A state agricultural agency is tendering for an electric quadcopter drone that sprays crops. It will lend the machines to growers' cooperatives whose fields are too small, steep or wet for a tractor sprayer. About 2,000 a year are wanted.

Two people carry the drone from a pickup to the field edge. One of them opens it by hand, without tools, fills it and flies it about 2 m above the crop. It lands on stubble, is refilled and gets fresh batteries, many times a day. It works outdoors in dust, sun and its own spray, and is rinsed every evening. Cooperatives do their own repairs, so propellers, arms and tank must come off with ordinary hand tools.

The agency already stocks lithium packs of 22.2 V and 16 Ah, each 190 x 63 x 76 mm and 1.9 kg, with 150 A anti-spark plugs. The drone must fly on two of them in series.

| Need | Target or limit |
|---|---|
| Liquid carried | 10 litres |
| Supply and hover power, full | 44.4 V, 3,300 W |
| Hover time, full, on one pair of packs | 9 minutes |
| Greatest lift | at least 1.4 times the full weight |
| Sprayed width from 2 m | at least 3 m |
| Time to spray out a full tank | at most 7 minutes |
| Mass with packs, without liquid | at most 18 kg |
| Size folded, standing on its feet | 800 x 800 x 750 mm |
| Free height under tank and plumbing, ready to fly | at least 90 mm |
| Price, with one pair of packs | at most 5,000 dollars |

The designer's answer:

**What the numbers ask for**

I allow 15 kg for the machine with packs, so it takes off at 25 kg, or 245 N. Each of four rotors carries 61 N in hover. The packs hold 44.4 V x 16 Ah = 710 Wh. Nine minutes at 3,300 W takes 495 Wh, 70 % of that.

**1. Four rotors of 800 mm**

An ideal rotor of this size needs about 430 W for 61 N. At 65 % rotor and 85 % motor efficiency, four draw about 3.1 kW. At the 25.6 kg that the pieces add up to, rotors of 762 mm would draw 3.4 kW, over the limit; these draw 3.4 x 762 / 800 = 3.2 kW. Rotors of 610 mm would draw about 4.3 kW and use up the 495 Wh in 7 minutes.

The agency asks for four rotors, so a lost motor means a lost aircraft; whether it will bear that is still to be asked.

**2. Arms that fold down**

Each arm breaks 335 mm from the centre, on a level pin 34.5 mm below the tube's axis. Full thrust, estimated at 100 N, acts 325 mm further out and gives 32.5 N m at the joint. That moment presses the upper faces together. If the arm folded up, the same moment would pull on the latch with 32.5 / 0.0645 = 500 N in flight. As drawn, the latch holds only the arm's weight at rest on the ground: 4.6 N m, or 71 N.

The lower part of one face is set back 0.4 mm, so the halves touch at least 52.5 mm from the bolt, which that moment then loads with at most 620 N. Disc springs brake the joint with about 3.5 N m, so a released arm sinks slowly and may need a push at the end. The latch hook is a 4 degree wedge that takes up play.

Folded, the nozzles hang 411 mm below the pins. With the arms' axis 490 mm above the floor they clear it by 44 mm, which sets the height of the legs.

**3. Aluminium tube instead of carbon**

Arm and leg tubes weigh about 1.2 kg in 7075. Carbon of the same size would save about 0.5 kg, but the 18 kg limit doesn't need it and the price aim speaks against it.

- Inner arm, 40 x 1 mm: 100 N x 520 mm at the outer clamp gives about 50 MPa across the pin hole, whose edge needs a fatigue test.
- Outer arm, 35 x 1 mm; legs, rails and skids, 20 x 1 mm.
- Two clamps, 60 mm apart, hold each arm between a 2 mm lower and a 1.5 mm upper plate. The inner one takes 52 N m / 0.06 m = 870 N. All eight are the same casting.

**4. Direct drive**

Hover at 25.6 kg takes 811 W x 0.85 / 293 rad/s = 2.4 N m per rotor at about 2,800 rpm. The motor is rated at 2.5 N m and peaks at 5.5. The controllers cap the speed where a rotor lifts 100 N, at an estimated 3,800 rpm, so that the arms see no more; this full thrust needs about 3.5 N m. A gearbox would add wear and cost for torque that the 85 x 18 mm stator is just rated for.

The shaft runs in two 12 x 24 x 6 mm sealed bearings, preloaded by a wave washer. The controller sits on the finned floor of the pod below. Blades pivot 35 mm from the axis and fold along the arm. At 3,800 rpm each pulls with about 0.084 kg x 0.173 m x 398² = 2.3 kN; should the cap fail, it would be up to 4.0 kN at 5,040 rpm on fresh packs. Blade eyes, bolts and hub are still to be checked for it.

**5. Tank low, packs on its roof**

The tank is 360 mm wide and 159 mm deep, estimated at 11 litres. It rests on four brackets between splayed legs. The packs stand on a tray on its roof and slide out at the tail; the pump is on its rear wall. Packs inside the body would be better sheltered, but changing them would mean opening the sealed electronics bay at every refill.

**6. Nozzles under the rotors**

Each nozzle hangs 47 mm outside its rotor's axis, so that the downwash carries the spray. Neighbours are 1.0 m apart. A boom would widen the pattern but need its own fold. Four 110-015 tips pass about 0.59 L/min each at 3 bar, 2.4 L/min together; the pump gives up to 5.

**7. Leads and hose through the fold**

Power pair, signal lead and 8 mm hose run inside the arm and cross the joint in a conduit. Folding the arm lengthens the hose's path most, by 37.4 mm x π/2 = 59 mm. Coils in both tubes give up to 65 mm. Bungs, boots, glands and a foam rim seal close the bay; the hoses enter the tubes outside it.

Each pack's loop has a 200 A fuse. Motor branches have none, since one blown fuse would bring the aircraft down.

**Making, at 2,000 a year**

- Root clamps (16,000), hinge halves, latches and pod halves: die-cast A380, with fits machined. They need draft, even walls and one main parting.
- Arm and leg tubes: sawn and drilled in jigs, so all holes are plain and radial. Drop rods: sawn, with a milled window for the hose.
- Leg sockets and canopy posts: sawn from extrusions, drilled and tapped.
- Plates, hub caps and battery tray: laser-cut; the tray is bent.
- Motor bases, bells, shafts, flux rings, spacers, fold sleeves, blade bushes, rod flanges: turned. Hubs: milled.
- Blades, tees, tank brackets: moulded in glass-filled nylon.
- Canopy: vacuum-formed ASA. Camera cradle: moulded ASA. Tank: rotationally moulded HDPE.
- Boots and grommets: moulded EPDM. Flat seals: die-cut. Skid sleeves: cut from foam tube. Latch springs: coiled from stainless wire.
- Bought: stators, magnets, bearings, controllers, pump, nozzles, fittings, avionics, fasteners.

**Assembly and service**

1. Fit the lower plate with seals, glands, fuses, sockets, plumbing, board and avionics.
2. Build each arm on the bench with hinge, pod, motor and nozzle; lower it onto the plate and screw it from below.
3. Bolt on the leg frames.
4. Slide in the tank with pump and tray from the tail; fit four screws.
5. Close with upper plate and canopy; add packs, then propellers.

Four M3 screws release a whole propeller. An arm takes longer: canopy and upper plate come off first, then its four screws from below, its plug, signal lead and hose. With the packs out, the tank comes off after its four screws, the pump's hose and plug, and the lower lead tie. Hex keys and a cutter do all this.

**Check against the brief**

| Target | Verdict |
|---|---|
| 10 litres | About 11 by estimate; to be tested by filling |
| 44.4 V; 3,300 W; 9 minutes | Voltage met. Power not shown: 3.25 kW by estimate at the 25.6 kg that the pieces add up to, at 2.4 of the motor's rated 2.5 N m, and 0.1 kW for pump and electronics are just over. Nine minutes then take 502 of 710 Wh. The machine must get lighter or its rotors better; power, motor heat and time are to be tested before the blade moulds are ordered |
| Lift 1.4 times weight | 400 / 251 = 1.6 by estimate; to be tested, also on low packs |
| Width 3 m | To be tested |
| Spray out in 7 minutes | 10 / 2.4 = 4.2 minutes if the pump holds 3 bar at the nozzles; to be tested |
| 18 kg | Met: 15 kg allowed, about 15.6 by adding up the pieces |
| Folded size | Met: about 725 x 725 x 651 mm, blades laid along the arms |
| Free height 90 mm | Met: 110 mm under the outlet elbow, 107 with the skids' foam squeezed until the leg fittings touch |
| Price | Not costed, which must be done before release; aluminium tube and shared castings serve it |
| Carried by two, opened without tools | Met: 7.8 kg each; latches and blades move by hand, an arm with (4.6 + 3.5) / 0.325 = 25 N |
| Landing on stubble | Not shown: shock on legs, hinges and latches is to be worked out |
| Dust, sun, spray, rinsing | Not shown: packs, plugs and motors lie outside the sealed bay and need covers or a spray test |

Weak spots, still open:

- At 15.6 kg the full machine weighs 25.6 kg. Where a licence class ends at 25 kg, it may carry only 9.4 litres; the agency must name the class.
- The clamps' pinch screws stop at 0.6 N m; the ear is then estimated near 150 MPa, against a yield of 160, so it must be thickened.
- The hinge fork's fillets are estimated at 110 MPa at full thrust and need a load and fatigue test.
- Full thrust draws an estimated 4 x 3.5 N m x 398 rad/s / 0.85 / 44.4 V = 148 A, with pump and electronics the plugs' whole 150 A, and more on low packs, so it must stay brief. Speeding up all rotors draws 230 A, which the fuses' time curve must be shown to bear. A blown main fuse drops the aircraft, and fuses of 150 A would leave no margin, so both are of 200 A. Plugs and leads are to be tested for heat.
- There is no stop button. The radio disarms the motors, and pulling a pack's plug is the only hard isolation; whether that suffices is the agency's to say. Whoever refills it stands beside the blades, so a latching safety switch at the canopy's tail keeps the motors from starting, whatever the radio sends. The flight controller reads an open circuit as locked, so a broken lead also locks them on the ground. In flight it ignores the switch, or that lead would drop the aircraft.
Blow moulding would make a cheaper tank, but not one whose wall closes round the blind insert sockets.

design.py (build123d, millimetres) builds the pieces and their assembly, and ends with product, the parts list, where each made piece names the folder of its shop programs. Its other words: bodies: what moves as one, the first standing still; joins: how the copies of a body hold; joints: a tree, each at 0 in the pose drawn; stops: copies that meet at the end of a range; springs: their two ends; cables: drawn only; order: each copy with the way it comes from, and how far; show: about six seconds of the product at work; carries: the load of its use; yearly: how many are made in a year; spec: the ratings, loads, sizes and flows of such a product; drives: what moves each axis; tools: tool points with their payload; balances: it walks, flies, swims or balances. Part 1 of 4:

FILE: design.py
"""Four-rotor crop sprayer, 10 litres. The nose points to +y; arms 1 to 4 are front right, front left, rear left, rear right."""

import functools
import math
from typing import NamedTuple

from build123d import *


# ---------------------------------------------------------------- layout
ARM_Z = 490  # the arms' axis above the floor
ARM_ANGLES = (45, 135, 225, 315)
FOLD_R = 335  # centre to the fold's joint face
ROTOR_R = 660  # centre to the rotor's axis
PROP_R = 400
ROTOR_POSE = (90, 93, 90, 90)
FOLD_ANGLE = 90
CLEAR = {3: 3.4, 4: 4.5, 5: 5.5}
PITCH = {3: 0.5, 4: 0.7, 5: 0.8}
LEAD_IN, EDGE_BREAK = 0.5, 0.3
BOND = 0.2  # play of a tube in its socket
END_PLAY = 0.5  # of a sawn tube that a cross bolt holds
PRESS = 0.03
STRETCH = 0.95  # bore of a rubber sleeve over the tube that it grips
DIE_DRAFT, CORE_DRAFT, SHUT_OFF, DIE_FILLET = 1.5, 2.5, 4, 1  # of the die castings
STOCK, FLANK_STOCK = 0.3, 0.7  # left on them for the cutter; on drafted flanks, at the parting

# ---------------------------------------------------------------- centre body
CLAMP_H, CLAMP_D, CLAMP_T, CLAMP_POST = 54, 53, 10, 7
CLAMP_BLEND, CLAMP_GROOVE, CLAMP_GROOVE_DRAFT = 2.5, 2, 10  # a groove in each face cores the ring out
CLAMP_R = (80, 140)
CLAMP_SCREW_Y, CLAMP_SLIT, CLAMP_BORE = 17, 2.5, 40.1
ROOT_PIN_L = 10  # a pin through each clamp sets the arm's roll and reach
CLAMP_EAR_Y, CLAMP_EAR_TOP, CLAMP_EAR_FOOT, PINCH_Y = 33.5, 8, -8, 29  # pinch screws at 0.6 N m
PINCH_SEAT_Y, PINCH_SEAT_W = PINCH_Y + 1, 8
DECK_Z, ROOF_Z = ARM_Z - CLAMP_H / 2, ARM_Z + CLAMP_H / 2
LOWER_T, UPPER_T = 2, 1.5
BELLY_Z = DECK_Z - LOWER_T
BODY_X, BODY_TAIL, BODY_NOSE, BODY_CORNER, BODY_ROUND = 154, 150, 164, 182, 24
UPPER_X, UPPER_CORNER, HATCH_X, HATCH_CORNER = 126, 152, 62, 68
CANOPY_TOP, CANOPY_WALL, CANOPY_DRAFT, CANOPY_CROWN, CANOPY_EDGE = 537, 1.7, 4, 2000, 16
FOAM_T, FOAM_FREE, RIM_SEAL_W, TAPE_W = 1.4, 2, 4, 10  # foam under the canopy's rim and round the camera, fitted and free
SEAL_T, SEAL_FREE = 1.7, 2  # flat seals and sealing washers, fitted and free
BAND_X, BAND_RISE, BAND_ROUND, BAND_EDGE = 66, 2.5, 20, 13
POST_L, POST_W, POST_H, POST_SCREW_Z, POST_STAGGER = 18, 11, 14, 8, 4
POST_SPOTS = [(BODY_TAIL, -90, -76), (BODY_TAIL, -90, 76), (BODY_X, 0, 0), (BODY_X, 180, 0), (BODY_NOSE, 90, -76), (BODY_NOSE, 90, 76)]  # wall's distance, its bearing, offset along it
BOOT_D, BOOT_NECK, BOOT_NECK_L, BOOT_R = 62, 47, 9, 183
WHIP_X, WHIP_Y, WHIP_L, SMA_D, SMA_THREAD = 37, -163, 188, 6.5, 6.35
LAMP_Z, LAMP_D = 491, 6
SWITCH_X = 17  # the safety switch sits between the lamp and a whip
LAMP_LOOP = (-58, -90)  # its leads lie in a loop on the upper plate, so that the canopy lifts off before they are unplugged
CAMERA_W, CAMERA_H, CAMERA_L, CAMERA_ROUND, CAMERA_Y, CAMERA_SCREW_X = 92, 38, 36, 14, 176, 24
CRADLE_T, CRADLE_WALL, CRADLE_RIM, CRADLE_PLAY, CRADLE_BOSS = 4, 2, 8, 1, 7.5
BOARD_X, BOARD_CORNER, BOARD_T, SPACER_H = 58, 66, 2, 7
BOARD_Z = DECK_Z + SPACER_H
BOARD_SCREWS = [(sx * 30, sy * 50) for sx in (1, -1) for sy in (1, -1)]
MOTOR_SOCKETS = [(44, 14), (-44, 14), (-44, -14), (44, -14)]
TERMINALS, TERMINAL_W, TERMINAL_H = [(15, -46), (-15, -46)], 18, 10  # plus and minus: M6 power terminals
TERMINAL_PINS, TERMINAL_PITCH, TERMINAL_HOLE = 6, 2.54, 1.5  # a square of press-fit pins under each
PUMP_SOCKET, MODULE_SOCKET, CAMERA_SOCKET = (-46, -33), (46, 33), (-42, 39)
PAD_L, PAD_W, PAD_T = 40, 30, 2
POWER_MODULE_Y, RECEIVER_X, GNSS_Y = 100, 108, 110  # the compass lies 80 mm or more from any motor lead
FUSE_Y, FUSE_H, FUSE_STUDS, FUSE_FEET = (-92, -114), 19, 30, 44  # main fuse, and the one between the packs; a MIDI fuse has its studs 30 apart
SENSOR, SENSOR_EYE, SENSOR_FEET = (15, -73), 22, 22  # current sensor round the plus lead
GLAND_X, GLAND_Y, PUMP_GLAND, GLAND_THREAD, GLAND_THREAD_L, GLAND_H = 56, -122, (-118, -44), 25, 10, 28
MAIN_LEAD_D, MAIN_BEND_R = 8, 25  # 6 AWG
BREATHER, BREATHER_THREAD, BREATHER_L = (-105, 30), 6, 7
HOSE_HOLE_D, HOSE_HOLE_R, HOSE_SLOT_R, HOSE_SLOT_L, HOSE_SLOT_W = 20, 110, 105, 34, 23
GROMMET_LIP, GROMMET_FLANGE, GROMMET_H, GROMMET_SQUEEZE = 1.5, 2.5, 12, 1
FITTING_Z, SIDE_TEE_Y, METER_X, FITTING_EAR = BELLY_Z - 10, 52, 72, 11

# ---------------------------------------------------------------- arms and folds (x along the arm, from the joint face)
INNER_D, OUTER_D, ARM_WALL, INNER_START = 40, 35, 1, 72
HEAD, HINGE_TAPER = 23, 1  # the axis to the milled floors between lugs and ears; the sockets' draft
FORK_HEAD, FORK_L, FORK_D, FORK_RIVET, FORK_WAY = 26, 62, 44, -53, 37  # the diameter holds at the rivets
TONGUE_SEAT, TONGUE_L, TONGUE_D, TONGUE_RIVET, TONGUE_WAY = 22, 62, 39, 52, 32
TONGUE_COLLAR, TONGUE_FLARE = 3, 9
FACE_RELIEF, RELIEF_TOP = 0.4, 18  # the tongue's face is set back below this height: the halves bear at the latch, far from the fold's bolt
PIN_Z, PIN_D, LUG_R, LUG_W, LUG_GAP, LUG_T, LUG_ROOT, LUG_RAMPS = -34.5, 6, 9, 20, 10, 8, 2, (-15, 24)
# disc springs press a sleeve, through one cheek, on the tongue, and the tongue on a friction washer: 3.5 N m of drag against the arm's 4.6
FOLD_BOLT_L, FOLD_SLEEVE_D, DISC_D, DISC_H = 25, 9, 18, 3.6
FRICTION_T, FOLD_SLEEVE_L = (LUG_GAP - LUG_T) / 2, FOLD_BOLT_L - (LUG_W + LUG_T) / 2 - DISC_H
LATCH_X, LATCH_Z, CATCH_X, SPRING_PIN_D, SPRING_PIN_L = -6, 30, 22, 4, 24
EAR_R, EAR_GAP, EAR_W, EAR_RAMPS = 5.5, 17, 26, (-21, 30)
LATCH_TOP, LATCH_TAIL, LATCH_NOSE, LATCH_WALL, HOOK_DROP, LATCH_LIFT = 38.5, -19, 31, 2.5, 3.5, 14
THUMB_L, THUMB_H = 9, 2.5
HOOK_WEDGE, HOOK_RESERVE, PIVOT_PLAY = 4, 1.5, 0.3  # the hook is a self-locking wedge: the arm's weight lifts it with 5 N less friction, the spring holds it down with 5.4
TOE_CLEAR, HEEL_DROP = 0.3, 10
LATCH_SPRING_X, SPRING_D, SPRING_WIRE, SPRING_FOOT, SPRING_HEAD, SPRING_FREE = -14, 6.5, 0.9, 21, LATCH_TOP - LATCH_WALL, 20
SPRING_POCKET = SPRING_D + 1
RIVET_D, RIVET_WAYS = 4, [(0, 1, 0), (0, -1, 0), (0, 0, 1)]
SLACK_R, SLACK_TURNS, SLACK_INNER, SLACK_OUTER = 12, 1.5, (-190, -30), (85, 245)  # leads and hose lie coiled in both tubes, and give up to 65 mm when the arm folds
CONDUIT_D, CONDUIT_BUSH_X, BUNG_R, BUNG_T, BUSH_T, BUNG_GRIP = 18.5, -25, 90, 3, 5, 0.6  # a corrugated conduit leads them across the fold; a bung shuts each tube at the bay
GUIDE_BORE, GUIDE_X, GUIDE_L = 24, 1, 10  # it slides through a bush in the tongue
PAIR_D, PAIR_GAP, SIGNAL_D, BUNG_PAIR_Z, BUNG_SIGNAL_Z = 4, 4.1, 3, 5, -2  # 12 AWG pair and signal lead
HOSE_LIE, PAIR_LIE, SIGNAL_LIE = 2.9, 3.3, 5.3  # off the conduit's axis

# ---------------------------------------------------------------- pods and motors (x outward from the rotor's axis, z from the arm's axis)
POD_R, POD_WALL, POD_TOP, POD_FOOT, POD_ROOF, POD_FLOOR = 45, 1.8, 21, 27, 3, 2.5
POD_NOSE_W, POD_BLEND, POD_EDGE, POD_PAD, MOTOR_SEAT_D, MOTOR_SEAT_H = 40, 6, 1.5, 2.5, 54, 0.5
JAW_END, JAW_R, JAW_GAP, TUBE_STOP, POD_WAY = -106, 20, 0.4, -47, 30
JAW_BAND_R, JAW_BAND_W, JAW_LUG_D, JAW_LUG_Y, JAW_LUG_H = 22.5, 13, 8, 25, 13
JAW_LUG_X = (JAW_END + JAW_BAND_W / 2, -54)  # on the band, and a second pair at the drum
JAW_SCREWS = [(x, s * JAW_LUG_Y) for x in JAW_LUG_X for s in (1, -1)]  # tightened to 0.6 N m
JAW_RIVET, GASKET_T, GASKET_W = -78, 1, 3.2
NOSE_BOSS = 6.5
FIN_PITCH, FIN_W, FIN_L, FIN_H, FIN_COUNT = 8, 2.5, 58, 2, 4
CONTROLLER_X, SPREADER_T, CONTROLLER_H, CONTROLLER_SCREWS = 11, 6, 10, [(30, 16), (-8, -16)]
POD_HOSE_X, POD_HOSE_D, PHASE_X = -25, 15, 35
PHASE_LOOP_X, PHASE_LOOP_R = -4, 14  # the phase wires lie in a loop, so that they are plugged while the pod is open
ROD_X, ROD_D, ROD_WALL, ROD_TOP, ROD_END = 47, 16, 1, -64, -174
ROD_WINDOW_Z, ROD_WINDOW_L, ROD_WINDOW_W = -110, 22, 10  # the hose enters the rod through a window, and runs down inside it
FLANGE_D, FLANGE_T, FLANGE_PCD, FLANGE_NECK, FLANGE_L = 34, 3, 27, 20, 60
NOZZLE_Z, VALVE_Z, NOZZLE_INLET_Z = -215, -193, ROD_END + 14
COLLAR_D, COLLAR_H, COLLAR_X, COLLAR_W = 20, 7, -12.5, 7  # the nozzle's slit collar, and its lug
COLLAR_Z = ROD_END + COLLAR_H / 2
BEARING_BORE, BEARING_D, BEARING_W = 12, 24, 6  # 6901-2RS with C3 play
BASE_PILOT, BASE_FOOT, BASE_SEAT, BASE_PCD, BASE_BORE = 28, 52, 48, 40, 21.5
BEARING_SEAT, JOURNAL, BELL_SEAT = BEARING_D - 0.01, BEARING_BORE + 0.005, BEARING_BORE + 0.04  # N7; ground k5; ground for the press
FLOAT_SEAT, FLOAT = BEARING_D + 0.01, 1  # the upper outer ring slides in an H7 seat, on a wave washer that preloads the pair
BASE_LOW, BASE_TOP = POD_TOP - 2, POD_TOP + 22
STATOR_D, STATOR_H, STATOR_Z, SLOTS, POLES, AIR_GAP = 85, 18, POD_TOP + 3.5, 36, 40, 0.5
RING_D, RING_BORE, RING_LOW, RING_TOP = 96, 92.5, 23, 47
BELL_LOW, BELL_WEB, BELL_TOP, BELL_BOSS, BELL_RIM = 44, 49.5, 52, 34, 3
VENTS, VENT_IN, VENT_OUT, VENT_SPOKE = 6, 21, 40, 8
SHAFT_HEAD_D, SHAFT_HEAD_H, INNER_RING_D = 16, 2, 15.6
HUB_PCD, HUB_T, HUB_BOSS, HUB_W, HUB_EDGE, HUB_EAR, CAP_T, PIVOT_R = 24, 5, 35, 33, 1.5, 12, 3, 35
ROOT_R, ROOT_T, BUSH_D, SHIM_T, BLADE_SWING = 17, 6.6, 12, 0.5, 92.5  # the eye is wide, as glass-filled nylon can't be moulded thicker
GATE_FLAT = 16.5  # the gate is cut off on a flat at the eye's heel
WAVE_BORE, WAVE_D, WAVE_H, ROOT_PLAY = 13, 18, 2.1, 0.3  # a wave spring in a groove presses each blade up against the cap
WAVE_FOOT = BELL_TOP + HUB_T + ROOT_PLAY - WAVE_H
BUSH_BORE, BUSH_L = 5.1, ROOT_PLAY + ROOT_T + 2 * SHIM_T
HUB_TOP = BELL_TOP + HUB_T + BUSH_L
BLADE_Z = HUB_TOP - SHIM_T - ROOT_T / 2
# radius, leading edge, trailing edge, thickness, angle, share of the shank's full section: 229 mm pitch from 110 mm outward, once the air has twisted the tip
BLADE_ROWS = [(PIVOT_R, 16.8, -16.8, 6.2, 0, 1), (52, 16.8, -16.8, 6.2, 0, 1), (66, 17.5, -22, 6.2, 8, 0.6), (84, 19, -35, 6, 16, 0.2), (110, 19, -46, 5.5, 18, 0),
              (140, 18, -47, 5.2, 15, 0), (200, 16, -42, 4.5, 11, 0), (270, 13, -35, 3.7, 8.5, 0), (330, 11, -27, 2.9, 7, 0), (PROP_R, 9, -20, 2.1, 5.7, 0)]
CAMBER, EDGE_T = 0.06, 1.0  # a rotor lifts 65 N at 2850 rpm and 100 N at 3800

# ---------------------------------------------------------------- legs
LEG_D, LEG_WALL, LEG_Y, LEG_TOP_X = 20, 1, 88, 142
SKID_X, SKID_L, SLEEVE_D, SLEEVE_L = 324, 556, 32, 168
SKID_Z = SLEEVE_D / 2
SPLAY = math.degrees(math.atan2(SKID_X - LEG_TOP_X, BELLY_Z - SKID_Z))
LEG_SPAN = math.hypot(SKID_X - LEG_TOP_X, BELLY_Z - SKID_Z)
RAIL_Z = 234
RAIL_DOWN = (BELLY_Z - RAIL_Z) / math.cos(math.radians(SPLAY))
RAIL_X = LEG_TOP_X + (BELLY_Z - RAIL_Z) * math.tan(math.radians(SPLAY))
SOCKET_W, SOCKET_T, SOCKET_L, SOCKET_FLOOR, SOCKET_BOLT, SOCKET_HEEL, SOCKET_SCREWS = 28, 28, 50, 17, 36, -23, (-16, 0)
TEE_D, TEE_RUN, TEE_BRANCH, TEE_BOLT, BOSS_D, BOSS_H = 26, 36, 36, 25, 10, 14
BRACKET_Y, BRACKET_W, BRACKET_T, BRACKET_RIB, BRACKET_FILLET = 40, 20, 4, 3, 1.5
BRACKET_RIBS = [(-12, 68), (9, 36)]  # height and length of the crest, below and above the tab
TIE_T, TIE_STATIONS, LEADS_D, HOSE_D = 1, (100, 190), 8, 12  # ties on the rear legs
PUMP_PLUG_D, PUMP_PLUG_L = 14, 36  # parts the tank's leads between the ties
MOULD_DRAFT = 1

# ---------------------------------------------------------------- tank, pump and packs
TANK_WALL, TANK_EDGE = 3, 10
TANK_X, TANK_TAIL, TANK_NOSE, TANK_TOP, TANK_LOW = 180, -135, 170, 325, 166
TANK_TOP_X, TANK_KEEL_X, TANK_BELT = 146, 52, (248, 266)
TANK_END_X, TANK_SIDE = 122, (-58, 93)
TANK_TAIL_Z, TANK_NOSE_Z, TANK_KEEL, TANK_BROW = (207, 311), (232, 305), (-78, 10), (-100, 125)
FILLER_Y, FILLER_BULGE, FILLER_SEAT, FILLER_D, FILLER_TOP, FILLER_THREAD = 150, 84, 336, 64, 360, 16
OUTLET_Y, OUTLET_D, OUTLET_LOW, OUTLET_THREAD = -45, 32, 146, 12
FILLER_NECK, OUTLET_NECK = FILLER_TOP - FILLER_SEAT, TANK_LOW - OUTLET_LOW
NUT_D, NUT_L, NUT_SOCKET = 6, 10, 11.5  # heat-set insert M5, sunk flush into a blind socket of the wall
NECK_WALL, STRAINER_LIP = 4, 1  # a strainer's lip lies in the mouth of each neck, under the cap's seal
LEDGE_X, LEDGE_Z, LEDGE_SCREW_X = 128, RAIL_Z + BRACKET_T / 2, 144
BAY_X, BAY_Y, BAY_TOP = 56, -126, 284
GROOVE_X, GROOVE_W, GROOVE_Y, GROOVE_LOW = 83, 12, -122, 278
CHANNEL_W, CHANNEL_DEPTH, CHANNEL_END = 30, 5, 104  # ways in the roof for the packs' straps
PUMP_Y, PUMP_TOP, PUMP_D, PUMP_MOTOR_L, PUMP_PORT_Z, PUMP_LOW = -164, 268, 56, 66, 166, 128
PUMP_FEET = [(sx * 40, z) for sx in (1, -1) for z in (263, 221)]
PUMP_FOOT_T = 3
PACK_L, PACK_W, PACK_H, PACK_X, PACK_TAIL = 190, 63, 76, 35, -97
TRAY_T, TRAY_BAND_Y, TRAY_BAND_W, TRAY_SKIRT, TRAY_BEND_R = 1.5, 47, 30, 62, 10
TRAY_GAP, CUSHION_T, LIP_TAPE_T = 1, 2, 1  # beside the tank's shoulders; under and beside the packs
LIP_H, LIP_R, SIDE_LIP, STOP_W, STOP_X, TAB_W = 9, 1.5, (-57, 26), 14, 19, 20  # lips beside the packs and stops ahead of them
TRAY_SCREW_X, TRAY_TAB_Y = (76, 128), -75
TRAY_SCREWS = [(s * x, y) for s in (1, -1) for x, y in ((TRAY_SCREW_X[0], TRAY_TAB_Y), (TRAY_SCREW_X[0], TRAY_BAND_Y), (TRAY_SCREW_X[1], TRAY_BAND_Y))]
STRAP_W, STRAP_T = 20, 2
PLUG_X, PLUG_Y, PLUG_Z, PLUG_TILT, PLUG_YAW, PLUG_L, PLUG_PINS = 80, -108, 356, 122, 14, 48, 14
SHOULDER = math.degrees(math.atan2(TANK_TOP - TANK_BELT[1], TANK_X - TANK_TOP_X))
FLANK = math.degrees(math.atan2(TANK_BELT[0] - TANK_LOW, TANK_X - TANK_KEEL_X))
LEVEL_X, LEVEL_Y, LEVEL_D = -100, -45, 12

ON_FLOOR, HANGING = (Align.CENTER, Align.CENTER, Align.MIN), (Align.CENTER, Align.CENTER, Align.MAX)
UP, DOWN = (0, 0, 1), (0, 0, -1)


# ================================================================ helpers
class Bore(NamedTuple):
    """A hole from "at" along "along". kind: drill, ream, tap (blind, depth is the thread's) or tap through."""
    at: tuple
    along: tuple
    d: float
    depth: float
    kind: str = "drill"

    @property
    def drill_d(self):
        return self.d - PITCH[self.d] if self.kind.startswith("tap") else self.d

    @property
    def drill_depth(self):
        return self.depth + (3 * PITCH[self.d] if self.kind == "tap" else 0)


def drill(bores):
    """Cuts the holes into the part that is being built."""
    for b in bores:
        with Locations(Plane(origin=b.at, z_dir=b.along)):
            Cylinder(b.d / 2, b.depth, align=ON_FLOOR, mode=Mode.SUBTRACT)
            if b.kind == "tap":
                Cylinder(b.drill_d / 2, b.drill_depth, align=ON_FLOOR, mode=Mode.SUBTRACT)


def rod(d, start, end, mode=Mode.ADD):
    """A cylinder between two points of the part that is being built."""
    way = Vector(end) - Vector(start)
    with Locations(Plane(origin=start, z_dir=way)):
        Cylinder(d / 2, way.length, align=ON_FLOOR, mode=mode)


def lean(length, draft):
    """How far a drafted face leans over a length."""
    return length * math.tan(math.radians(draft))


def peg(d, start, end, draft, mode=Mode.ADD):
    """A cone between two points of the part that is being built; it narrows from d by its draft."""
    way = Vector(end) - Vector(start)
    with Locations(Plane(origin=start, z_dir=way)):
        Cone(d / 2, d / 2 - lean(way.length, draft), way.length, align=ON_FLOOR, mode=mode)


def lead_in(d, at, along):
    """A chamfer at the mouth of a bore."""
    with Locations(Plane(origin=at, z_dir=along)):
        Cone(d / 2 + LEAD_IN, d / 2, LEAD_IN, align=ON_FLOOR, mode=Mode.SUBTRACT)


def outline(points, radius=0, plane=Plane.XY):
    """A sketch of one polygon, with its corners rounded."""
    with BuildSketch(plane) as sketch:
        with BuildLine():
            Polyline(*points, close=True)
        make_face()
        if radius:
            fillet(sketch.vertices(), radius)
    return sketch.sketch


def turned(profile):
    """Revolves a profile of (radius, z) about z."""
    revolve(outline(profile, plane=Plane.XZ), Axis.Z)


def octagon(half, tail, nose, corner):
    """Corners of a rectangle whose corners are cut off at a distance "corner" from the centre."""
    c = corner * math.sqrt(2)
    right = [(c - tail, -tail), (half, half - c), (half, c - half), (c - nose, nose)]
    return right + [(-x, y) for x, y in reversed(right)]


def polar(r, angle):
    return r * math.cos(math.radians(angle)), r * math.sin(math.radians(angle))


def point(place, *p):
    return tuple((place * Pos(*p)).position)


def way(place, *v):
    return tuple((place * Pos(*v)).position - place.position)


def facing(at, along):
    """A place whose z points along "along"."""
    return Plane(origin=at, z_dir=along).location


def tube(d, wall, start, end, bores=()):
    with BuildPart() as part:
        with BuildSketch(Plane.YZ.offset(start)):
            Circle(d / 2)
            Circle(d / 2 - wall, mode=Mode.SUBTRACT)
        extrude(amount=end - start)
        drill(bores)
    return part.part


def ring(bore, d, height):
    with BuildPart() as part:
        Cylinder(d / 2, height, align=ON_FLOOR)
        Hole(bore / 2)
    return part.part


# ================================================================ places
ARMS = [Pos(0, 0, ARM_Z) * Rot(0, 0, a) for a in ARM_ANGLES]
FOLDS = [arm * Pos(FOLD_R, 0, 0) for arm in ARMS]
PODS = [arm * Pos(ROTOR_R, 0, 0) for arm in ARMS]
CLAMPS = [arm * Pos(r, 0, 0) for arm in ARMS for r in CLAMP_R]
HUBS = [pod * Rot(0, 0, a) for pod, a in zip(PODS, ROTOR_POSE)]
PIVOTS = [hub * Rot(0, 0, a) * Pos(PIVOT_R, 0, BLADE_Z) for hub in HUBS for a in (0, 180)]
SIDES = [Rot(0, 0, 0), Rot(0, 0, 180)]
SOCKETS = [side * Pos(LEG_TOP_X, y, BELLY_Z) for side in SIDES for y in (LEG_Y, -LEG_Y)]
LEGS = [socket * Rot(0, 90 - SPLAY, 0) for socket in SOCKETS]  # x down the leg, z outward
SKIDS = [side * Pos(SKID_X, 0, SKID_Z) * Rot(0, 90 - SPLAY, 0) * Rot(0, 0, 90) for side in SIDES]
RAILS = [side * Pos(RAIL_X, 0, RAIL_Z) * Rot(0, 90 - SPLAY, 0) * Rot(0, 0, 90) for side in SIDES]
SKID_TEES = [leg * Pos(LEG_SPAN, 0, 0) * Rot(0, 0, 90) for leg in LEGS]
RAIL_TEES = [leg * Pos(RAIL_DOWN, 0, 0) * Rot(0, 0, 180 * (k % 2 == 0)) for k, leg in enumerate(LEGS)]
TEES = SKID_TEES + RAIL_TEES
BRACKETS = [side * Pos(RAIL_X, y, RAIL_Z) for side in SIDES for y in (BRACKET_Y, -BRACKET_Y)]
POSTS = [Rot(0, 0, a) * Pos(d - CANOPY_WALL / math.cos(math.radians(CANOPY_DRAFT)), s, DECK_Z) for d, a, s in POST_SPOTS]
POST_FACE = Pos(-POST_SCREW_Z * math.tan(math.radians(CANOPY_DRAFT)), 0, POST_SCREW_Z) * Rot(0, 90 - CANOPY_DRAFT, 0)
POST_FEET = [(-POST_W / 2, s * (POST_L / 2 - POST_STAGGER + 0.5)) for s in (1, -1)]
LAMP = Pos(0, -BODY_TAIL - BAND_RISE + (LAMP_Z - DECK_Z) * math.tan(math.radians(CANOPY_DRAFT)), LAMP_Z) * Rot(90 - CANOPY_DRAFT, 0, 0)
SWITCH = LAMP * Pos(SWITCH_X, 0, 0)
HOSE_TEES = [Pos(0, 0, FITTING_Z) * Rot(0, 0, -90), Pos(0, SIDE_TEE_Y, FITTING_Z) * Rot(0, 0, 180), Pos(0, -SIDE_TEE_Y, FITTING_Z)]
METER = Pos(METER_X, 0, FITTING_Z)
FITTING_SCREWS = [point(tee, FITTING_EAR, FITTING_EAR, 0)[:2] for tee in HOSE_TEES] + [(METER_X, s * 2 * FITTING_EAR) for s in (1, -1)]
CLAMP_SCREWS = [point(clamp, 0, s * CLAMP_SCREW_Y, 0)[:2] for clamp in CLAMPS for s in (1, -1)]
SOCKET_SPOTS = [point(socket, x, 0, 0)[:2] for socket in SOCKETS for x in SOCKET_SCREWS]
POST_SPOTS_BELOW = [point(post, *foot, 0)[:2] for post in POSTS for foot in POST_FEET]
CAMERA_SCREWS = [(s * CAMERA_SCREW_X, CAMERA_Y) for s in (1, -1)]
FUSE_SCREWS = [(s * FUSE_FEET / 2, y) for y in FUSE_Y for s in (1, -1)]
SENSOR_SCREWS = [(SENSOR[0] + s * SENSOR_FEET / 2, SENSOR[1]) for s in (1, -1)]
GLANDS = [(GLAND_X, GLAND_Y), (-GLAND_X, GLAND_Y), PUMP_GLAND]
TANK_NUTS = ([facing(point(b, LEDGE_SCREW_X - RAIL_X, 0, LEDGE_Z - RAIL_Z), DOWN) for b in BRACKETS]
             + [facing((x, BAY_Y, z), (0, -1, 0)) for x, z in PUMP_FEET] + [Pos(x, y, TANK_TOP) for x, y in TRAY_SCREWS])
LEVEL = Pos(LEVEL_X, LEVEL_Y, TANK_LOW + (-LEVEL_X - TANK_KEEL_X) * math.tan(math.radians(FLANK))) * Rot(0, 180 + FLANK, 0)
COUPLER = Pos(4, 0, -68) * Rot(0, 144, 0)


# ================================================================ centre body
def lower_plan():
    with BuildSketch() as plan:
        add(outline(octagon(BODY_X, BODY_TAIL, BODY_NOSE, BODY_CORNER), BODY_ROUND))
        with Locations((0, -BODY_TAIL)):
            RectangleRounded(2 * BAND_X, 2 * BAND_RISE, BAND_RISE - 0.5)
        with Locations((0, BODY_NOSE)):
            RectangleRounded(2 * BAND_X, 2 * BAND_RISE, BAND_RISE - 0.5)
            RectangleRounded(CAMERA_W - 16, 2 * (CAMERA_Y + 10 - BODY_NOSE), 8)
        with Locations((WHIP_X, WHIP_Y + 10), (-WHIP_X, WHIP_Y + 10)):
            SlotCenterToCenter(20, 15, rotation=90)
        with Locations((WHIP_X, WHIP_Y), (-WHIP_X, WHIP_Y)):
            Circle(SMA_D / 2, mode=Mode.SUBTRACT)
        with Locations(*CLAMP_SCREWS, *BOARD_SCREWS, *FITTING_SCREWS, *POST_SPOTS_BELOW, *CAMERA_SCREWS, *FUSE_SCREWS, *SENSOR_SCREWS):
            Circle(CLEAR[3] / 2, mode=Mode.SUBTRACT)
        with Locations(*SOCKET_SPOTS):
            Circle(CLEAR[5] / 2, mode=Mode.SUBTRACT)
        with Locations(BREATHER):
            Circle(BREATHER_THREAD / 2 + 0.2, mode=Mode.SUBTRACT)
        with Locations(*GLANDS):
            Circle(GLAND_THREAD / 2 + 0.25, mode=Mode.SUBTRACT)
        with PolarLocations(HOSE_SLOT_R, 4, ARM_ANGLES[0]):
            SlotOverall(HOSE_SLOT_L, HOSE_SLOT_W, mode=Mode.SUBTRACT)
    return plan.sketch


def make_lower_plate():
    with BuildPart() as plate:
        extrude(lower_plan(), LOWER_T)
        chamfer([edge for face in plate.faces().filter_by(Axis.Z) for edge in face.outer_wire().edges()], EDGE_BREAK)
    return plate.part


def make_upper_plate():
    with BuildPart() as plate:
        with BuildSketch() as plan:
            add(outline(octagon(UPPER_X, UPPER_X, UPPER_X, UPPER_CORNER), 12))
            add(outline(octagon(HATCH_X, HATCH_X, HATCH_X, HATCH_CORNER), 10), mode=Mode.SUBTRACT)
            with Locations((95, 0), (-95, 0)):
                RectangleRounded(36, 64, 12, mode=Mode.SUBTRACT)
            with Locations((0, FUSE_Y[0] - 5)):  # the fuses are changed through this window
                RectangleRounded(60, 44, 8, mode=Mode.SUBTRACT)
            with Locations(*CLAMP_SCREWS):
                Circle(CLEAR[3] / 2, mode=Mode.SUBTRACT)
            with Locations(*[point(clamp, 0, PINCH_Y, 0)[:2] for clamp in CLAMPS]):  # ways for the key to the pinch screws
                Circle(2.5, mode=Mode.SUBTRACT)
        extrude(plan.sketch, UPPER_T)
    return plate.part


CLAMP_BORES = [*(Bore((0, y, s * CLAMP_H / 2), (0, 0, -s), 3, 8, "tap") for y in (CLAMP_SCREW_Y, -CLAMP_SCREW_Y) for s in (1, -1)),
               Bore((0, PINCH_Y, CLAMP_EAR_TOP), DOWN, CLEAR[3], CLAMP_EAR_TOP - CLAMP_SLIT / 2),
               Bore((0, PINCH_Y, CLAMP_EAR_FOOT), UP, 3, -CLAMP_EAR_FOOT - CLAMP_SLIT / 2, "tap through"),
               Bore((0, 0, CLAMP_H / 2), DOWN, SPRING_PIN_D, ROOT_PIN_L)]


@functools.cache
def clamp_casting():
    """A slit ring of I section, with posts for the plates and the pin. The die parts at x = 0."""
    bore, rim = CLAMP_BORE / 2 - STOCK, CLAMP_T / 2 - LEAD_IN - STOCK
    with BuildPart() as casting:
        with BuildSketch(Plane.YZ) as face:
            Circle(CLAMP_D / 2)
            with GridLocations(2 * CLAMP_SCREW_Y, 1, 2, 1):
                Rectangle(CLAMP_POST, CLAMP_H + 2 * STOCK)
            Rectangle(2 * SPRING_PIN_D, CLAMP_H + 2 * STOCK)
            with Locations((0, CLAMP_EAR_FOOT)):
                RectangleRounded(CLAMP_EAR_Y, CLAMP_EAR_TOP - CLAMP_EAR_FOOT + STOCK, DIE_FILLET, align=(Align.MIN, Align.MIN))
            on_ring = lambda v: abs(math.hypot(v.X, v.Y) - CLAMP_D / 2) < 0.01
            fillet([v for v in face.vertices() if on_ring(v) and abs(v.X) > CLAMP_SCREW_Y], CLAMP_BLEND)
            fillet([v for v in face.vertices() if on_ring(v) and abs(v.X) < CLAMP_SCREW_Y], DIE_FILLET)
        extrude(amount=CLAMP_T / 2, both=True, taper=DIE_DRAFT)
        middle, floor = (CLAMP_BORE + CLAMP_D) / 4, CLAMP_T / 2 - CLAMP_GROOVE
        mouth = CLAMP_GROOVE / 2 + lean(CLAMP_T - floor, CLAMP_GROOVE_DRAFT)
        groove = [(floor, -CLAMP_GROOVE / 2), (CLAMP_T, -mouth), (CLAMP_T, mouth), (floor, CLAMP_GROOVE / 2)]
        for s in (1, -1):
            revolve(outline([(s * x, middle + r) for x, r in groove], DIE_FILLET), Axis.X, mode=Mode.SUBTRACT)
        half = [(rim, bore), (CLAMP_T / 2, CLAMP_BORE / 2 + LEAD_IN), (CLAMP_T / 2, 0)]
        revolve(outline([(0, bore - lean(rim, CORE_DRAFT)), *half, *((-x, r) for x, r in reversed(half))]), Axis.X, mode=Mode.SUBTRACT)
        with BuildSketch(Plane.YZ):
            Rectangle(CLAMP_EAR_Y + 1, CLAMP_SLIT, align=(Align.MIN, Align.CENTER))
        extrude(amount=CLAMP_T / 2, both=True, taper=-CORE_DRAFT, mode=Mode.SUBTRACT)
    return casting.part


def make_root_clamp():
    with BuildPart() as clamp:
        add(clamp_casting())
        Box(2 * CLAMP_T, 3 * CLAMP_EAR_Y, CLAMP_H, mode=Mode.INTERSECT)  # the posts are faced
        rod(CLAMP_BORE, (-CLAMP_T / 2, 0, 0), (CLAMP_T / 2, 0, 0), Mode.SUBTRACT)
        with Locations((0, PINCH_SEAT_Y, CLAMP_EAR_TOP)):  # seat of the pinch screw
            Box(2 * CLAMP_T, PINCH_SEAT_W, CLAMP_H / 2, align=ON_FLOOR, mode=Mode.SUBTRACT)
        drill(CLAMP_BORES)
    return clamp.part


def canopy_plans(grow, plane=Plane.XY):
    """The outlines of shell and band at the rim, moved out by grow."""
    shell = octagon(BODY_X + grow, BODY_TAIL + grow, BODY_NOSE + grow, BODY_CORNER + grow)
    band = [(sx * (BAND_X + grow), y) for sx, y in ((1, -BODY_TAIL - BAND_RISE - grow), (1, BODY_NOSE + BAND_RISE + grow),
                                                    (-1, BODY_NOSE + BAND_RISE + grow), (-1, -BODY_TAIL - BAND_RISE - grow))]
    return outline(shell, BODY_ROUND + grow, plane), outline(band, BAND_ROUND + grow, plane)


@functools.cache
def canopy_form(inset, below=0):
    """The canopy's outside, or with inset its inside: a crowned shell with a raised band from tail to nose."""
    flare, shift, lobes = below * math.tan(math.radians(CANOPY_DRAFT)), inset / math.cos(math.radians(CANOPY_DRAFT)), []
    for plan, rise, edge in zip(canopy_plans(flare - shift, Plane.XY.offset(-below)), (0, BAND_RISE), (CANOPY_EDGE, BAND_EDGE)):
        with BuildPart() as lobe:
            extrude(plan, CANOPY_TOP - DECK_Z + 10 + below, taper=CANOPY_DRAFT)
            with Locations(Location((0, 0, CANOPY_TOP - DECK_Z - CANOPY_CROWN), (0, 90, 0))):
                Sphere(CANOPY_CROWN + rise - inset, mode=Mode.INTERSECT)
            fillet(lobe.faces().sort_by(Axis.Z)[-1].edges(), edge - inset)
        lobes.append(lobe.part)
    return lobes[0] + lobes[1]


CANOPY_BORES = [*(Bore(point(Pos(0, 0, -DECK_Z) * post * POST_FACE, 0, 0, CANOPY_WALL), way(post * POST_FACE, 0, 0, -1), CLEAR[3], CANOPY_WALL + 1) for post in POSTS),
                *(Bore(point(Pos(0, 0, -DECK_Z) * place, 0, 0, 0), way(place, 0, 0, -1), LAMP_D + 0.4, CANOPY_WALL + 1) for place in (LAMP, SWITCH))]
ARM_NOTCH, CAMERA_NOTCH = (BOOT_NECK - 1, ARM_Z - DECK_Z), (CAMERA_W + 2 * FOAM_T, CRADLE_T + CAMERA_H + FOAM_T, CAMERA_ROUND + FOAM_T)


def make_canopy():
    with BuildPart() as canopy:
        add(canopy_form(0))
        add(canopy_form(CANOPY_WALL, 2), mode=Mode.SUBTRACT)
        split(bisect_by=Plane.XY.offset(FOAM_T))  # the rim stands on its seal
        for angle in ARM_ANGLES:
            with BuildSketch(Plane.YZ.rotated((0, 0, angle)).offset(BODY_CORNER - 15)):
                SlotCenterToCenter(2 * ARM_NOTCH[1], ARM_NOTCH[0], rotation=90)
            extrude(amount=20, mode=Mode.SUBTRACT)
        with BuildSketch(Plane.XZ.offset(-BODY_NOSE - 10)):
            RectangleRounded(CAMERA_NOTCH[0], 2 * CAMERA_NOTCH[1], CAMERA_NOTCH[2])
        extrude(amount=20, mode=Mode.SUBTRACT)
        drill(CANOPY_BORES)
    return canopy.part


def make_rim_seal():
    """Closed-cell foam, stuck on the lower plate; its ends butt on the camera's tape"""
    with BuildPart() as seal:
        with BuildSketch() as plan:
            for grow, mode in ((0, Mode.ADD), (-RIM_SEAL_W, Mode.SUBTRACT)):
                for lobe in canopy_plans(grow):
                    add(lobe, mode=mode)
            with Locations((0, BODY_NOSE)):
                Rectangle(CAMERA_W + 2 * FOAM_FREE, 4 * RIM_SEAL_W, mode=Mode.SUBTRACT)
        extrude(plan.sketch, FOAM_FREE)
    return seal.part


POST_RELIEF, POST_LEAN = RIM_SEAL_W - CANOPY_WALL + 0.2, math.tan(math.radians(CANOPY_DRAFT))  # the foot steps back from the rim seal
POST_SECTION = [(-POST_RELIEF, 0), (-POST_RELIEF, POST_RELIEF), (-POST_RELIEF * POST_LEAN, POST_RELIEF), (-POST_H * POST_LEAN, POST_H), (-POST_W, POST_H), (-POST_W, 0)]
POST_BORES = [Bore(point(POST_FACE, 0, 0, 0), way(POST_FACE, 0, 0, -1), 3, POST_W, "tap through"), *(Bore((x, y, 0), UP, 3, 8, "tap") for x, y in POST_FEET)]


def make_canopy_post():
    with BuildPart() as post:
        extrude(outline(POST_SECTION, plane=Plane.XZ), POST_L / 2, both=True)
        drill(POST_BORES)
    return post.part


def make_root_boot():
    """Its neck fills the canopy's notch, with a square foot (+x) down to the rim seal."""
    with BuildPart() as boot:
        turned([(STRETCH * INNER_D / 2, 0), (BOOT_D / 2, 0), (BOOT_D / 2, 3), (BOOT_NECK / 2 + 1, 5), (INNER_D / 2 + 1.5, 11), (STRETCH * INNER_D / 2, 11)])
        fillet(boot.edges().filter_by(GeomType.CIRCLE).filter_by(lambda e: e.radius > BOOT_NECK / 2 + 0.5 and e.center().Z > 1), 2)
        with BuildSketch() as neck:
            Circle(BOOT_NECK / 2)
            Rectangle(ARM_Z - DECK_Z - FOAM_T, BOOT_NECK, align=(Align.MIN, Align.CENTER))
            fillet(neck.vertices().filter_by(lambda v: v.X > BOOT_NECK / 2), 0.5)
            Circle(STRETCH * INNER_D / 2, mode=Mode.SUBTRACT)
        extrude(amount=-BOOT_NECK_L)
    return boot.part


def make_hose_grommet():
    """A saddle between plate and tube: the hose passes outside the sealed bay, and the tube drains through it"""
    with BuildPart() as grommet:
        for grow, height in ((GROMMET_FLANGE, GROMMET_H), (0.15, -LOWER_T)):
            with BuildSketch():
                SlotOverall(HOSE_SLOT_L + 2 * grow, HOSE_SLOT_W + 2 * grow)
                SlotOverall(HOSE_SLOT_L - 2 * GROMMET_LIP, HOSE_SLOT_W - 2 * GROMMET_LIP, mode=Mode.SUBTRACT)
            extrude(amount=height)
        rod(INNER_D - 2 * GROMMET_SQUEEZE, (-HOSE_SLOT_L, 0, ARM_Z - DECK_Z), (HOSE_SLOT_L, 0, ARM_Z - DECK_Z), Mode.SUBTRACT)
    return grommet.part


CRADLE_L = CAMERA_L + 2 * (CRADLE_PLAY + CRADLE_WALL)


def cradle_pocket(grow, length, z, depth):
    """The camera's section, grown all round, as far as it lies in a drafted pocket that is sunk from the level z."""
    with BuildPart() as pocket:
        with BuildSketch(Plane.XZ):
            with Locations((0, CRADLE_T + CAMERA_H / 2)):
                RectangleRounded(CAMERA_W + 0.4 + 2 * grow, CAMERA_H + 2 * grow, CAMERA_ROUND + grow)
        extrude(amount=CRADLE_L, both=True)
        with BuildSketch(Plane(origin=(0, 0, z), x_dir=(1, 0, 0), z_dir=DOWN)):
            Rectangle(2 * CAMERA_W, length)
        extrude(amount=depth, taper=MOULD_DRAFT, mode=Mode.INTERSECT)
        fillet(pocket.edges().filter_by(lambda e: abs(e.center().Y) > 1 and e.center().Z < z - 0.1), CRADLE_PLAY - 0.2)
    return pocket.part


def make_camera_cradle():
    """As wide as the camera, whose lower corners it fills, so that one tape seals both in the canopy's notch. It is cored out from below."""
    top = CRADLE_T + CRADLE_RIM
    with BuildPart() as hollow:
        with BuildSketch():
            RectangleRounded(CAMERA_W - 2 * CRADLE_WALL, CRADLE_L - 2 * CRADLE_WALL, CRADLE_WALL)
        extrude(amount=CRADLE_T + 1, taper=MOULD_DRAFT)
        add(cradle_pocket(CRADLE_WALL, CRADLE_L, top, top), mode=Mode.SUBTRACT)
        fillet(hollow.edges().filter_by(lambda e: min(v.Z for v in e.vertices()) > 1), 0.8)
        for x, _ in CAMERA_SCREWS:
            peg(CRADLE_BOSS, (x, 0, 0), (x, 0, CRADLE_T), -5 * MOULD_DRAFT, Mode.SUBTRACT)
            fillet(hollow.edges(Select.NEW).group_by(Axis.Z)[-1], 0.8)
    with BuildPart() as cradle:
        with BuildSketch():
            RectangleRounded(CAMERA_W, CRADLE_L, 2 * CRADLE_WALL)
        extrude(amount=top, taper=MOULD_DRAFT)
        add([cradle_pocket(0, CRADLE_L - 2 * CRADLE_WALL, top + 1, top), hollow.part], mode=Mode.SUBTRACT)
        drill([Bore((x, 0, 0), UP, CLEAR[3], CRADLE_T) for x, _ in CAMERA_SCREWS])
    return cradle.part


def make_distribution_board():
    with BuildPart() as board:
        with BuildSketch():
            add(outline(octagon(BOARD_X, BOARD_X, BOARD_X, BOARD_CORNER)))
            with Locations(*BOARD_SCREWS):
                Circle(1.6, mode=Mode.SUBTRACT)
            with Locations(*TERMINALS), GridLocations(TERMINAL_PITCH, TERMINAL_PITCH, TERMINAL_PINS, TERMINAL_PINS):
                Circle(TERMINAL_HOLE / 2, mode=Mode.SUBTRACT)
            with Locations(*MOTOR_SOCKETS), GridLocations(1, 7.2, 1, 2):  # XT60 pins
                Circle(4.5 / 2, mode=Mode.SUBTRACT)
            with Locations(PUMP_SOCKET, MODULE_SOCKET), GridLocations(5, 1, 2, 1):  # XT30 pins
                Circle(2.7 / 2, mode=Mode.SUBTRACT)
        extrude(amount=BOARD_T)
    return board.part


# ================================================================ arms and folds
def rivet_bores(x, d, wall):
    return [Bore((x, y * d / 2, z * d / 2), (0, -y, -z), RIVET_D + 0.1, wall + 1.5) for _, y, z in RIVET_WAYS]


INNER_END, OUTER_START, OUTER_END = FOLD_R - FORK_HEAD, FOLD_R + TONGUE_SEAT, ROTOR_R + TUBE_STOP
INNER_BORES = [*rivet_bores(FOLD_R + FORK_RIVET, INNER_D, ARM_WALL), Bore((HOSE_HOLE_R, 0, -INNER_D / 2), UP, HOSE_HOLE_D, 8),
               *(Bore((r, 0, INNER_D / 2), DOWN, SPRING_PIN_D + 0.1, ARM_WALL + 1.5) for r in CLAMP_R)]
OUTER_BORES = [*rivet_bores(FOLD_R + TONGUE_RIVET, OUTER_D, ARM_WALL), Bore((ROTOR_R + JAW_RIVET, 0, -OUTER_D / 2), UP, RIVET_D + 0.1, ARM_WALL + 1.5)]


def make_inner_tube():
    return tube(INNER_D, ARM_WALL, INNER_START, INNER_END, INNER_BORES)


def make_outer_tube():
    return tube(OUTER_D, ARM_WALL, OUTER_START, OUTER_END, OUTER_BORES)


def make_tube_bung():
    """Shuts the inner tube toward the bay, and grips the motor's leads"""
    with BuildPart() as bung:
        with BuildSketch():
            Circle((INNER_D + BUNG_GRIP) / 2 - ARM_WALL)
            with Locations((-BUNG_PAIR_Z, 0)):
                SlotCenterToCenter(PAIR_GAP, PAIR_D, rotation=90, mode=Mode.SUBTRACT)
            with Locations((-BUNG_SIGNAL_Z, 0)):
                Circle(SIGNAL_D / 2, mode=Mode.SUBTRACT)
        extrude(amount=BUNG_T)
    return bung.part


def make_conduit_bush():
    """Anchors the conduit in the fork; its other end slides in the tongue's guide"""
    return ring(CONDUIT_D, FORK_WAY + 1.5 * BUNG_GRIP, BUSH_T)


# The dies of both hinge halves part at the joint face, x = 0, and open along the arm.
FACE_R, FIN_ROOT, CHEEK = FORK_D / 2 + lean(-FORK_RIVET, HINGE_TAPER), 12, (LUG_W - LUG_GAP) / 2


def fin(side, width, gap=0, floor=0):
    """A rib with this side view on a hinge half; with gap, two cheeks that stand on a floor at that height."""
    with BuildPart() as rib:
        extrude(side, width, both=True)
        with BuildSketch(Plane.YZ):
            Rectangle(width, 5 * HEAD)
        extrude(amount=FORK_L, both=True, taper=HINGE_TAPER, mode=Mode.INTERSECT)
        if gap:
            with BuildSketch(Plane.YZ):
                with Locations((0, floor + math.copysign(HEAD, floor))):
                    RectangleRounded(gap, 2 * HEAD, DIE_FILLET)
            extrude(amount=FORK_L, both=True, taper=-HINGE_TAPER, mode=Mode.SUBTRACT)
    return rib.part


def ears(x, foot, gap, floor):
    """The pair of ears on a hinge half's back that carries a pin at x, and runs out at foot."""
    top, end = LATCH_Z + EAR_R, x + math.copysign(EAR_R, x)
    with BuildSketch(Plane.XZ) as side:
        add(outline([(0, FIN_ROOT), (0, top + lean(abs(end), DIE_DRAFT)), (end, top), (foot, HEAD + 2), (foot, FIN_ROOT)]))
        fillet(side.vertices().sort_by_distance((end, top))[0], EAR_R - 1)
    return fin(side.sketch, EAR_W, gap, floor)


def cored_socket(d, mouth, seat):
    """(x, radius) of the core for a tube of diameter d, from its lead-in to the shoulder."""
    inward, r = math.copysign(1, seat - mouth), (d + BOND) / 2
    return [(mouth, 0), (mouth, r + LEAD_IN), (mouth + inward * (LEAD_IN + STOCK), r - STOCK), (seat - inward * STOCK, r - STOCK - lean(abs(seat - mouth), DIE_DRAFT))]


FORK_BORES = [Bore((0, -LUG_W / 2, PIN_Z), (0, 1, 0), FOLD_SLEEVE_D, CHEEK, "ream"), Bore((0, LUG_GAP / 2, PIN_Z), (0, 1, 0), PIN_D, CHEEK, "ream"),
              Bore((LATCH_X, EAR_W / 2, LATCH_Z), (0, -1, 0), SPRING_PIN_D, EAR_W), *rivet_bores(FORK_RIVET, FORK_D + 1, 2.5)]
TONGUE_BORES = [Bore((0, LUG_T / 2, PIN_Z), (0, -1, 0), PIN_D, LUG_T, "ream"), Bore((CATCH_X, EAR_W / 2, LATCH_Z), (0, -1, 0), SPRING_PIN_D, EAR_W),
                *rivet_bores(TONGUE_RIVET, TONGUE_D + 1, 2.5)]

@functools.cache
def fork_casting():
    with BuildSketch(Plane.XZ) as lug:
        with Locations((0, PIN_Z)):
            Circle(LUG_R)
        x, z = polar(LUG_R, 205)
        add(outline([(0, -FIN_ROOT), (LUG_RAMPS[0], -FIN_ROOT), (LUG_RAMPS[0], -HEAD - 2), (x, PIN_Z + z), (0, PIN_Z)]))
        fillet(lug.vertices().sort_by_distance((0, PIN_Z + LUG_R))[0], LUG_ROOT)
    with BuildPart() as casting:
        peg(2 * FACE_R, (0, 0, 0), (-FORK_L, 0, 0), HINGE_TAPER)
        add([fin(lug.sketch, LUG_W + 2 * FLANK_STOCK, LUG_GAP - 2 * FLANK_STOCK, -HEAD - FLANK_STOCK), ears(LATCH_X, EAR_RAMPS[0], EAR_GAP - 2 * FLANK_STOCK, HEAD + FLANK_STOCK)])
        fillet(casting.edges(Select.NEW).filter_by(lambda e: e.center().X < -1), DIE_FILLET)
        seat = -FORK_HEAD - STOCK
        revolve(outline([*cored_socket(INNER_D, -FORK_L, -FORK_HEAD), (seat, FORK_WAY / 2), (0, FORK_WAY / 2 + lean(-seat, 2)), (0, 0)]), Axis.X, mode=Mode.SUBTRACT)
    return casting.part


def make_hinge_fork():
    with BuildPart() as fork:
        add(fork_casting())
        rod(INNER_D + BOND, (-FORK_HEAD, 0, 0), (-FORK_L, 0, 0), Mode.SUBTRACT)
        with Locations((0, 0, -HEAD)), GridLocations(1, LUG_GAP + CHEEK, 1, 3):  # the cheeks are milled on both sides
            Box(FORK_L, LUG_GAP, HEAD, align=HANGING, mode=Mode.SUBTRACT)
        with Locations((0, 0, HEAD)):
            Box(FORK_L, EAR_GAP, HEAD, align=ON_FLOOR, mode=Mode.SUBTRACT)
        rod(SPRING_POCKET, (LATCH_SPRING_X, 0, SPRING_FOOT), (LATCH_SPRING_X, 0, HEAD), Mode.SUBTRACT)
        drill(FORK_BORES)
    return fork.part


def face_relief():
    """The room between the joint's faces; it runs out in the root of the tongue's lug."""
    foot, ramp = -HEAD - FACE_RELIEF, 2 * FACE_RELIEF
    with BuildPart() as relief:
        extrude(outline([(FACE_RELIEF, foot), (FACE_RELIEF, RELIEF_TOP), (-FACE_RELIEF, RELIEF_TOP + ramp), (-FACE_RELIEF, foot - ramp)], plane=Plane.XZ), FACE_R + 2, both=True)
    return relief.part


@functools.cache
def tongue_casting():
    heel, low = -PIN_Z - HEAD, PIN_Z - HEEL_DROP  # the heel meets the floor between the fork's cheeks when the arm hangs
    radius = lambda x: TONGUE_D / 2 + lean(TONGUE_RIVET - x, HINGE_TAPER)
    with BuildSketch(Plane.XZ) as lug:
        with Locations((0, PIN_Z)):
            Circle(LUG_R)
        add(outline([(0, -FIN_ROOT), (0, PIN_Z), (-LUG_R, PIN_Z), (-heel, PIN_Z - 4), (-heel, low + lean(heel, DIE_DRAFT)), (0, low), (6, low + 1.5),
                     (LUG_RAMPS[1], -HEAD), (LUG_RAMPS[1] + 6, -FIN_ROOT)]))
        fillet(lug.vertices().sort_by_distance((0, PIN_Z + LUG_R))[0], LUG_ROOT)
    with BuildPart() as casting:
        revolve(outline([(0, 0), (0, FACE_R), (TONGUE_COLLAR, FACE_R - lean(TONGUE_COLLAR, CORE_DRAFT)), (TONGUE_FLARE, radius(TONGUE_FLARE)),
                         (TONGUE_L, radius(TONGUE_L)), (TONGUE_L, 0)]), Axis.X)
        add([fin(lug.sketch, LUG_T + 2 * FLANK_STOCK), ears(CATCH_X, EAR_RAMPS[1], EAR_GAP, FIN_ROOT + 2)])
        fillet(casting.edges(Select.NEW).filter_by(lambda e: e.center().X > 0.1), DIE_FILLET)
        core = cored_socket(OUTER_D, TONGUE_L, TONGUE_SEAT)
        seat, bore = core[-1][0], TONGUE_WAY / 2 - STOCK
        revolve(outline([*core, (seat, bore - lean(seat, DIE_DRAFT)), (LEAD_IN + STOCK, bore), (0, TONGUE_WAY / 2 + LEAD_IN), (0, 0)]), Axis.X, mode=Mode.SUBTRACT)
        add(face_relief(), mode=Mode.SUBTRACT)
    return casting.part


def make_hinge_tongue():
    with BuildPart() as tongue:
        add(tongue_casting())
        rod(TONGUE_WAY, (0, 0, 0), (TONGUE_L, 0, 0), Mode.SUBTRACT)
        rod(OUTER_D + BOND, (TONGUE_SEAT, 0, 0), (TONGUE_L, 0, 0), Mode.SUBTRACT)
        with Locations((0, 0, -HEAD)), GridLocations(1, 2 * LUG_T, 1, 2):  # the lug is milled on both sides
            Box(TONGUE_L, LUG_T, HEAD, align=HANGING, mode=Mode.SUBTRACT)
        drill(TONGUE_BORES)
    return tongue.part


FOLD_SLEEVE_FIT, FOLD_SLEEVE_BORE = FOLD_SLEEVE_D - 0.05, PIN_D + 0.05


def make_fold_sleeve():
    with BuildPart() as sleeve:
        Cylinder(FOLD_SLEEVE_FIT / 2, FOLD_SLEEVE_L, align=ON_FLOOR)
        chamfer(sleeve.edges().filter_by(GeomType.CIRCLE), 0.3)
        Hole(FOLD_SLEEVE_BORE / 2)
    return sleeve.part


LATCH_W = EAR_GAP - 0.4
LATCH_BORES = [Bore((LATCH_X, LATCH_W / 2, LATCH_Z), (0, -1, 0), SPRING_PIN_D + PIVOT_PLAY, LATCH_W)]


def latch_casting():
    """A channel, open below, whose nose wall is the hook. While the arm hangs, the toes rest on the fork, so that the ramp waits for the catch pin."""
    wedge, lift, seat, tip = math.radians(HOOK_WEDGE), math.radians(LATCH_LIFT), LATCH_Z + SPRING_PIN_D / 2 + HOOK_RESERVE, LATCH_Z - HOOK_DROP
    hook = lambda z: CATCH_X + SPRING_PIN_D / 2 / math.cos(wedge) + (LATCH_Z - z) * math.tan(wedge)
    heel_x = LATCH_TAIL + 1
    heel_z = LATCH_Z + ((LATCH_X - heel_x) * math.sin(lift) - LATCH_Z + HEAD) / math.cos(lift)  # it meets the fork at full lift
    with BuildPart() as hollow:
        with BuildSketch(Plane.XY.offset(HEAD)):
            Rectangle(4 * LATCH_NOSE, LATCH_W - 2 * LATCH_WALL)
        extrude(amount=SPRING_HEAD - HEAD, taper=CORE_DRAFT)
        extrude(outline([(hook(HEAD), HEAD), (hook(LATCH_TOP), LATCH_TOP), (2 * LATCH_TAIL, LATCH_TOP), (2 * LATCH_TAIL, HEAD)], plane=Plane.XZ), LATCH_W, both=True, mode=Mode.INTERSECT)
        fillet(hollow.edges().filter_by(lambda e: e.center().Z > HEAD + 1 and e.center().X > LATCH_TAIL), DIE_FILLET)
        peg(SPRING_D - 2 * SPRING_WIRE - 0.5, (LATCH_SPRING_X, 0, SPRING_HEAD), (LATCH_SPRING_X, 0, SPRING_HEAD - LATCH_WALL), LATCH_LIFT, Mode.SUBTRACT)
    with BuildPart() as latch:
        with BuildSketch(Plane.XY.offset(LATCH_TOP - DIE_FILLET)):
            with Locations(((LATCH_TAIL + LATCH_NOSE) / 2, 0)):
                RectangleRounded(LATCH_NOSE - LATCH_TAIL, LATCH_W, DIE_FILLET)
        extrude(amount=LATCH_TOP - HEAD, both=True, taper=DIE_DRAFT)
        with BuildSketch(Plane.XZ) as side:
            ramp = hook(tip) + LATCH_WALL
            add(outline([(LATCH_TAIL - 1, seat), (heel_x, heel_z), (LATCH_X - 2, HEAD + 1), (-0.5, HEAD + TOE_CLEAR), (4, tip), (CATCH_X - 8, tip), (CATCH_X - 4, seat),
                         (hook(seat), seat), (hook(tip), tip), (ramp, tip), (LATCH_NOSE + 1, tip + LATCH_NOSE + 1 - ramp), (LATCH_NOSE + 1, LATCH_TOP),
                         (LATCH_TAIL + THUMB_L, LATCH_TOP), (LATCH_TAIL + THUMB_L / 2, LATCH_TOP + THUMB_H), (LATCH_TAIL - 1, LATCH_TOP + THUMB_H)]))
        extrude(amount=LATCH_W, both=True, mode=Mode.INTERSECT)
        add(hollow.part, mode=Mode.SUBTRACT)
    return latch.part


def make_latch():
    with BuildPart() as latch:
        add(latch_casting())
        drill(LATCH_BORES)
    return latch.part


def make_latch_spring():
    """A coil, drawn as a tube of its fitted length"""
    return ring(SPRING_D - 2 * SPRING_WIRE, SPRING_D, SPRING_HEAD - SPRING_FOOT)


# ================================================================ pods and motors
BASE_SCREWS = [polar(BASE_PCD / 2, 45 + 90 * k) for k in range(4)]
FLANGE_SCREWS = [polar(FLANGE_PCD / 2, 120 * k) for k in range(3)]
NOSE_X, POD_CROWN = ROD_X + FLANGE_PCD / 2, POD_TOP - MOTOR_SEAT_H  # one boss takes the nose screw from above and a flange screw from below


def pod_plan(inset):
    """The pod's drum and nose from above, at the seam; with inset, the room in them."""
    with BuildSketch() as plan:
        Circle(POD_R - inset)
        with Locations((ROD_X / 2, 0)):
            SlotCenterToCenter(ROD_X, POD_NOSE_W - 2 * inset)
        fillet([v for v in plan.vertices() if abs(math.hypot(v.X, v.Y) - POD_R + inset) < 0.01 and abs(v.Y) > 1], POD_BLEND + inset)
    return plan.sketch


SEAM = Plane.XY.offset(JAW_GAP)  # the halves stand apart on the gasket, so that the jaw screws draw them onto the tube


@functools.cache
def pod_form(height):
    """The outside of a half above the arm's axis: drum, nose, and a jaw of the tube clamp that ends in a raised band with upright lugs."""
    with BuildPart() as band:
        rod(2 * JAW_BAND_R, (JAW_END - 1, 0, 0), (JAW_END + JAW_BAND_W + 1, 0, 0))
        with BuildSketch(SEAM):
            with Locations((JAW_LUG_X[0], 0)):
                Rectangle(JAW_BAND_W, 3 * JAW_BAND_R)
        extrude(amount=JAW_BAND_R, taper=SHUT_OFF, mode=Mode.INTERSECT)
    with BuildPart() as jaw:
        rod(2 * JAW_R, (JAW_LUG_X[0], 0, 0), (0, 0, 0))
        split(bisect_by=SEAM)
        add(band.part)
        fillet(jaw.edges(Select.NEW).filter_by(lambda e: e.center().Z > 1), DIE_FILLET)
        with BuildSketch(SEAM):
            with Locations(*[(x, 0) for x in JAW_LUG_X]):
                SlotCenterToCenter(2 * JAW_LUG_Y, JAW_LUG_D, rotation=90)
        extrude(amount=JAW_LUG_H - JAW_GAP, taper=DIE_DRAFT)
        fillet(jaw.edges(Select.NEW).filter_by(lambda e: 1 < e.center().Z < JAW_LUG_H - 1), DIE_FILLET)
    with BuildPart() as form:
        extrude(SEAM * pod_plan(0), height - JAW_GAP, taper=DIE_DRAFT)
        fillet(form.edges().group_by(Axis.Z)[-1], POD_EDGE)
        add(jaw.part)
        fillet(form.edges(Select.NEW).filter_by(lambda e: e.center().Z > 1), 1.5 * DIE_FILLET)
    return form.part
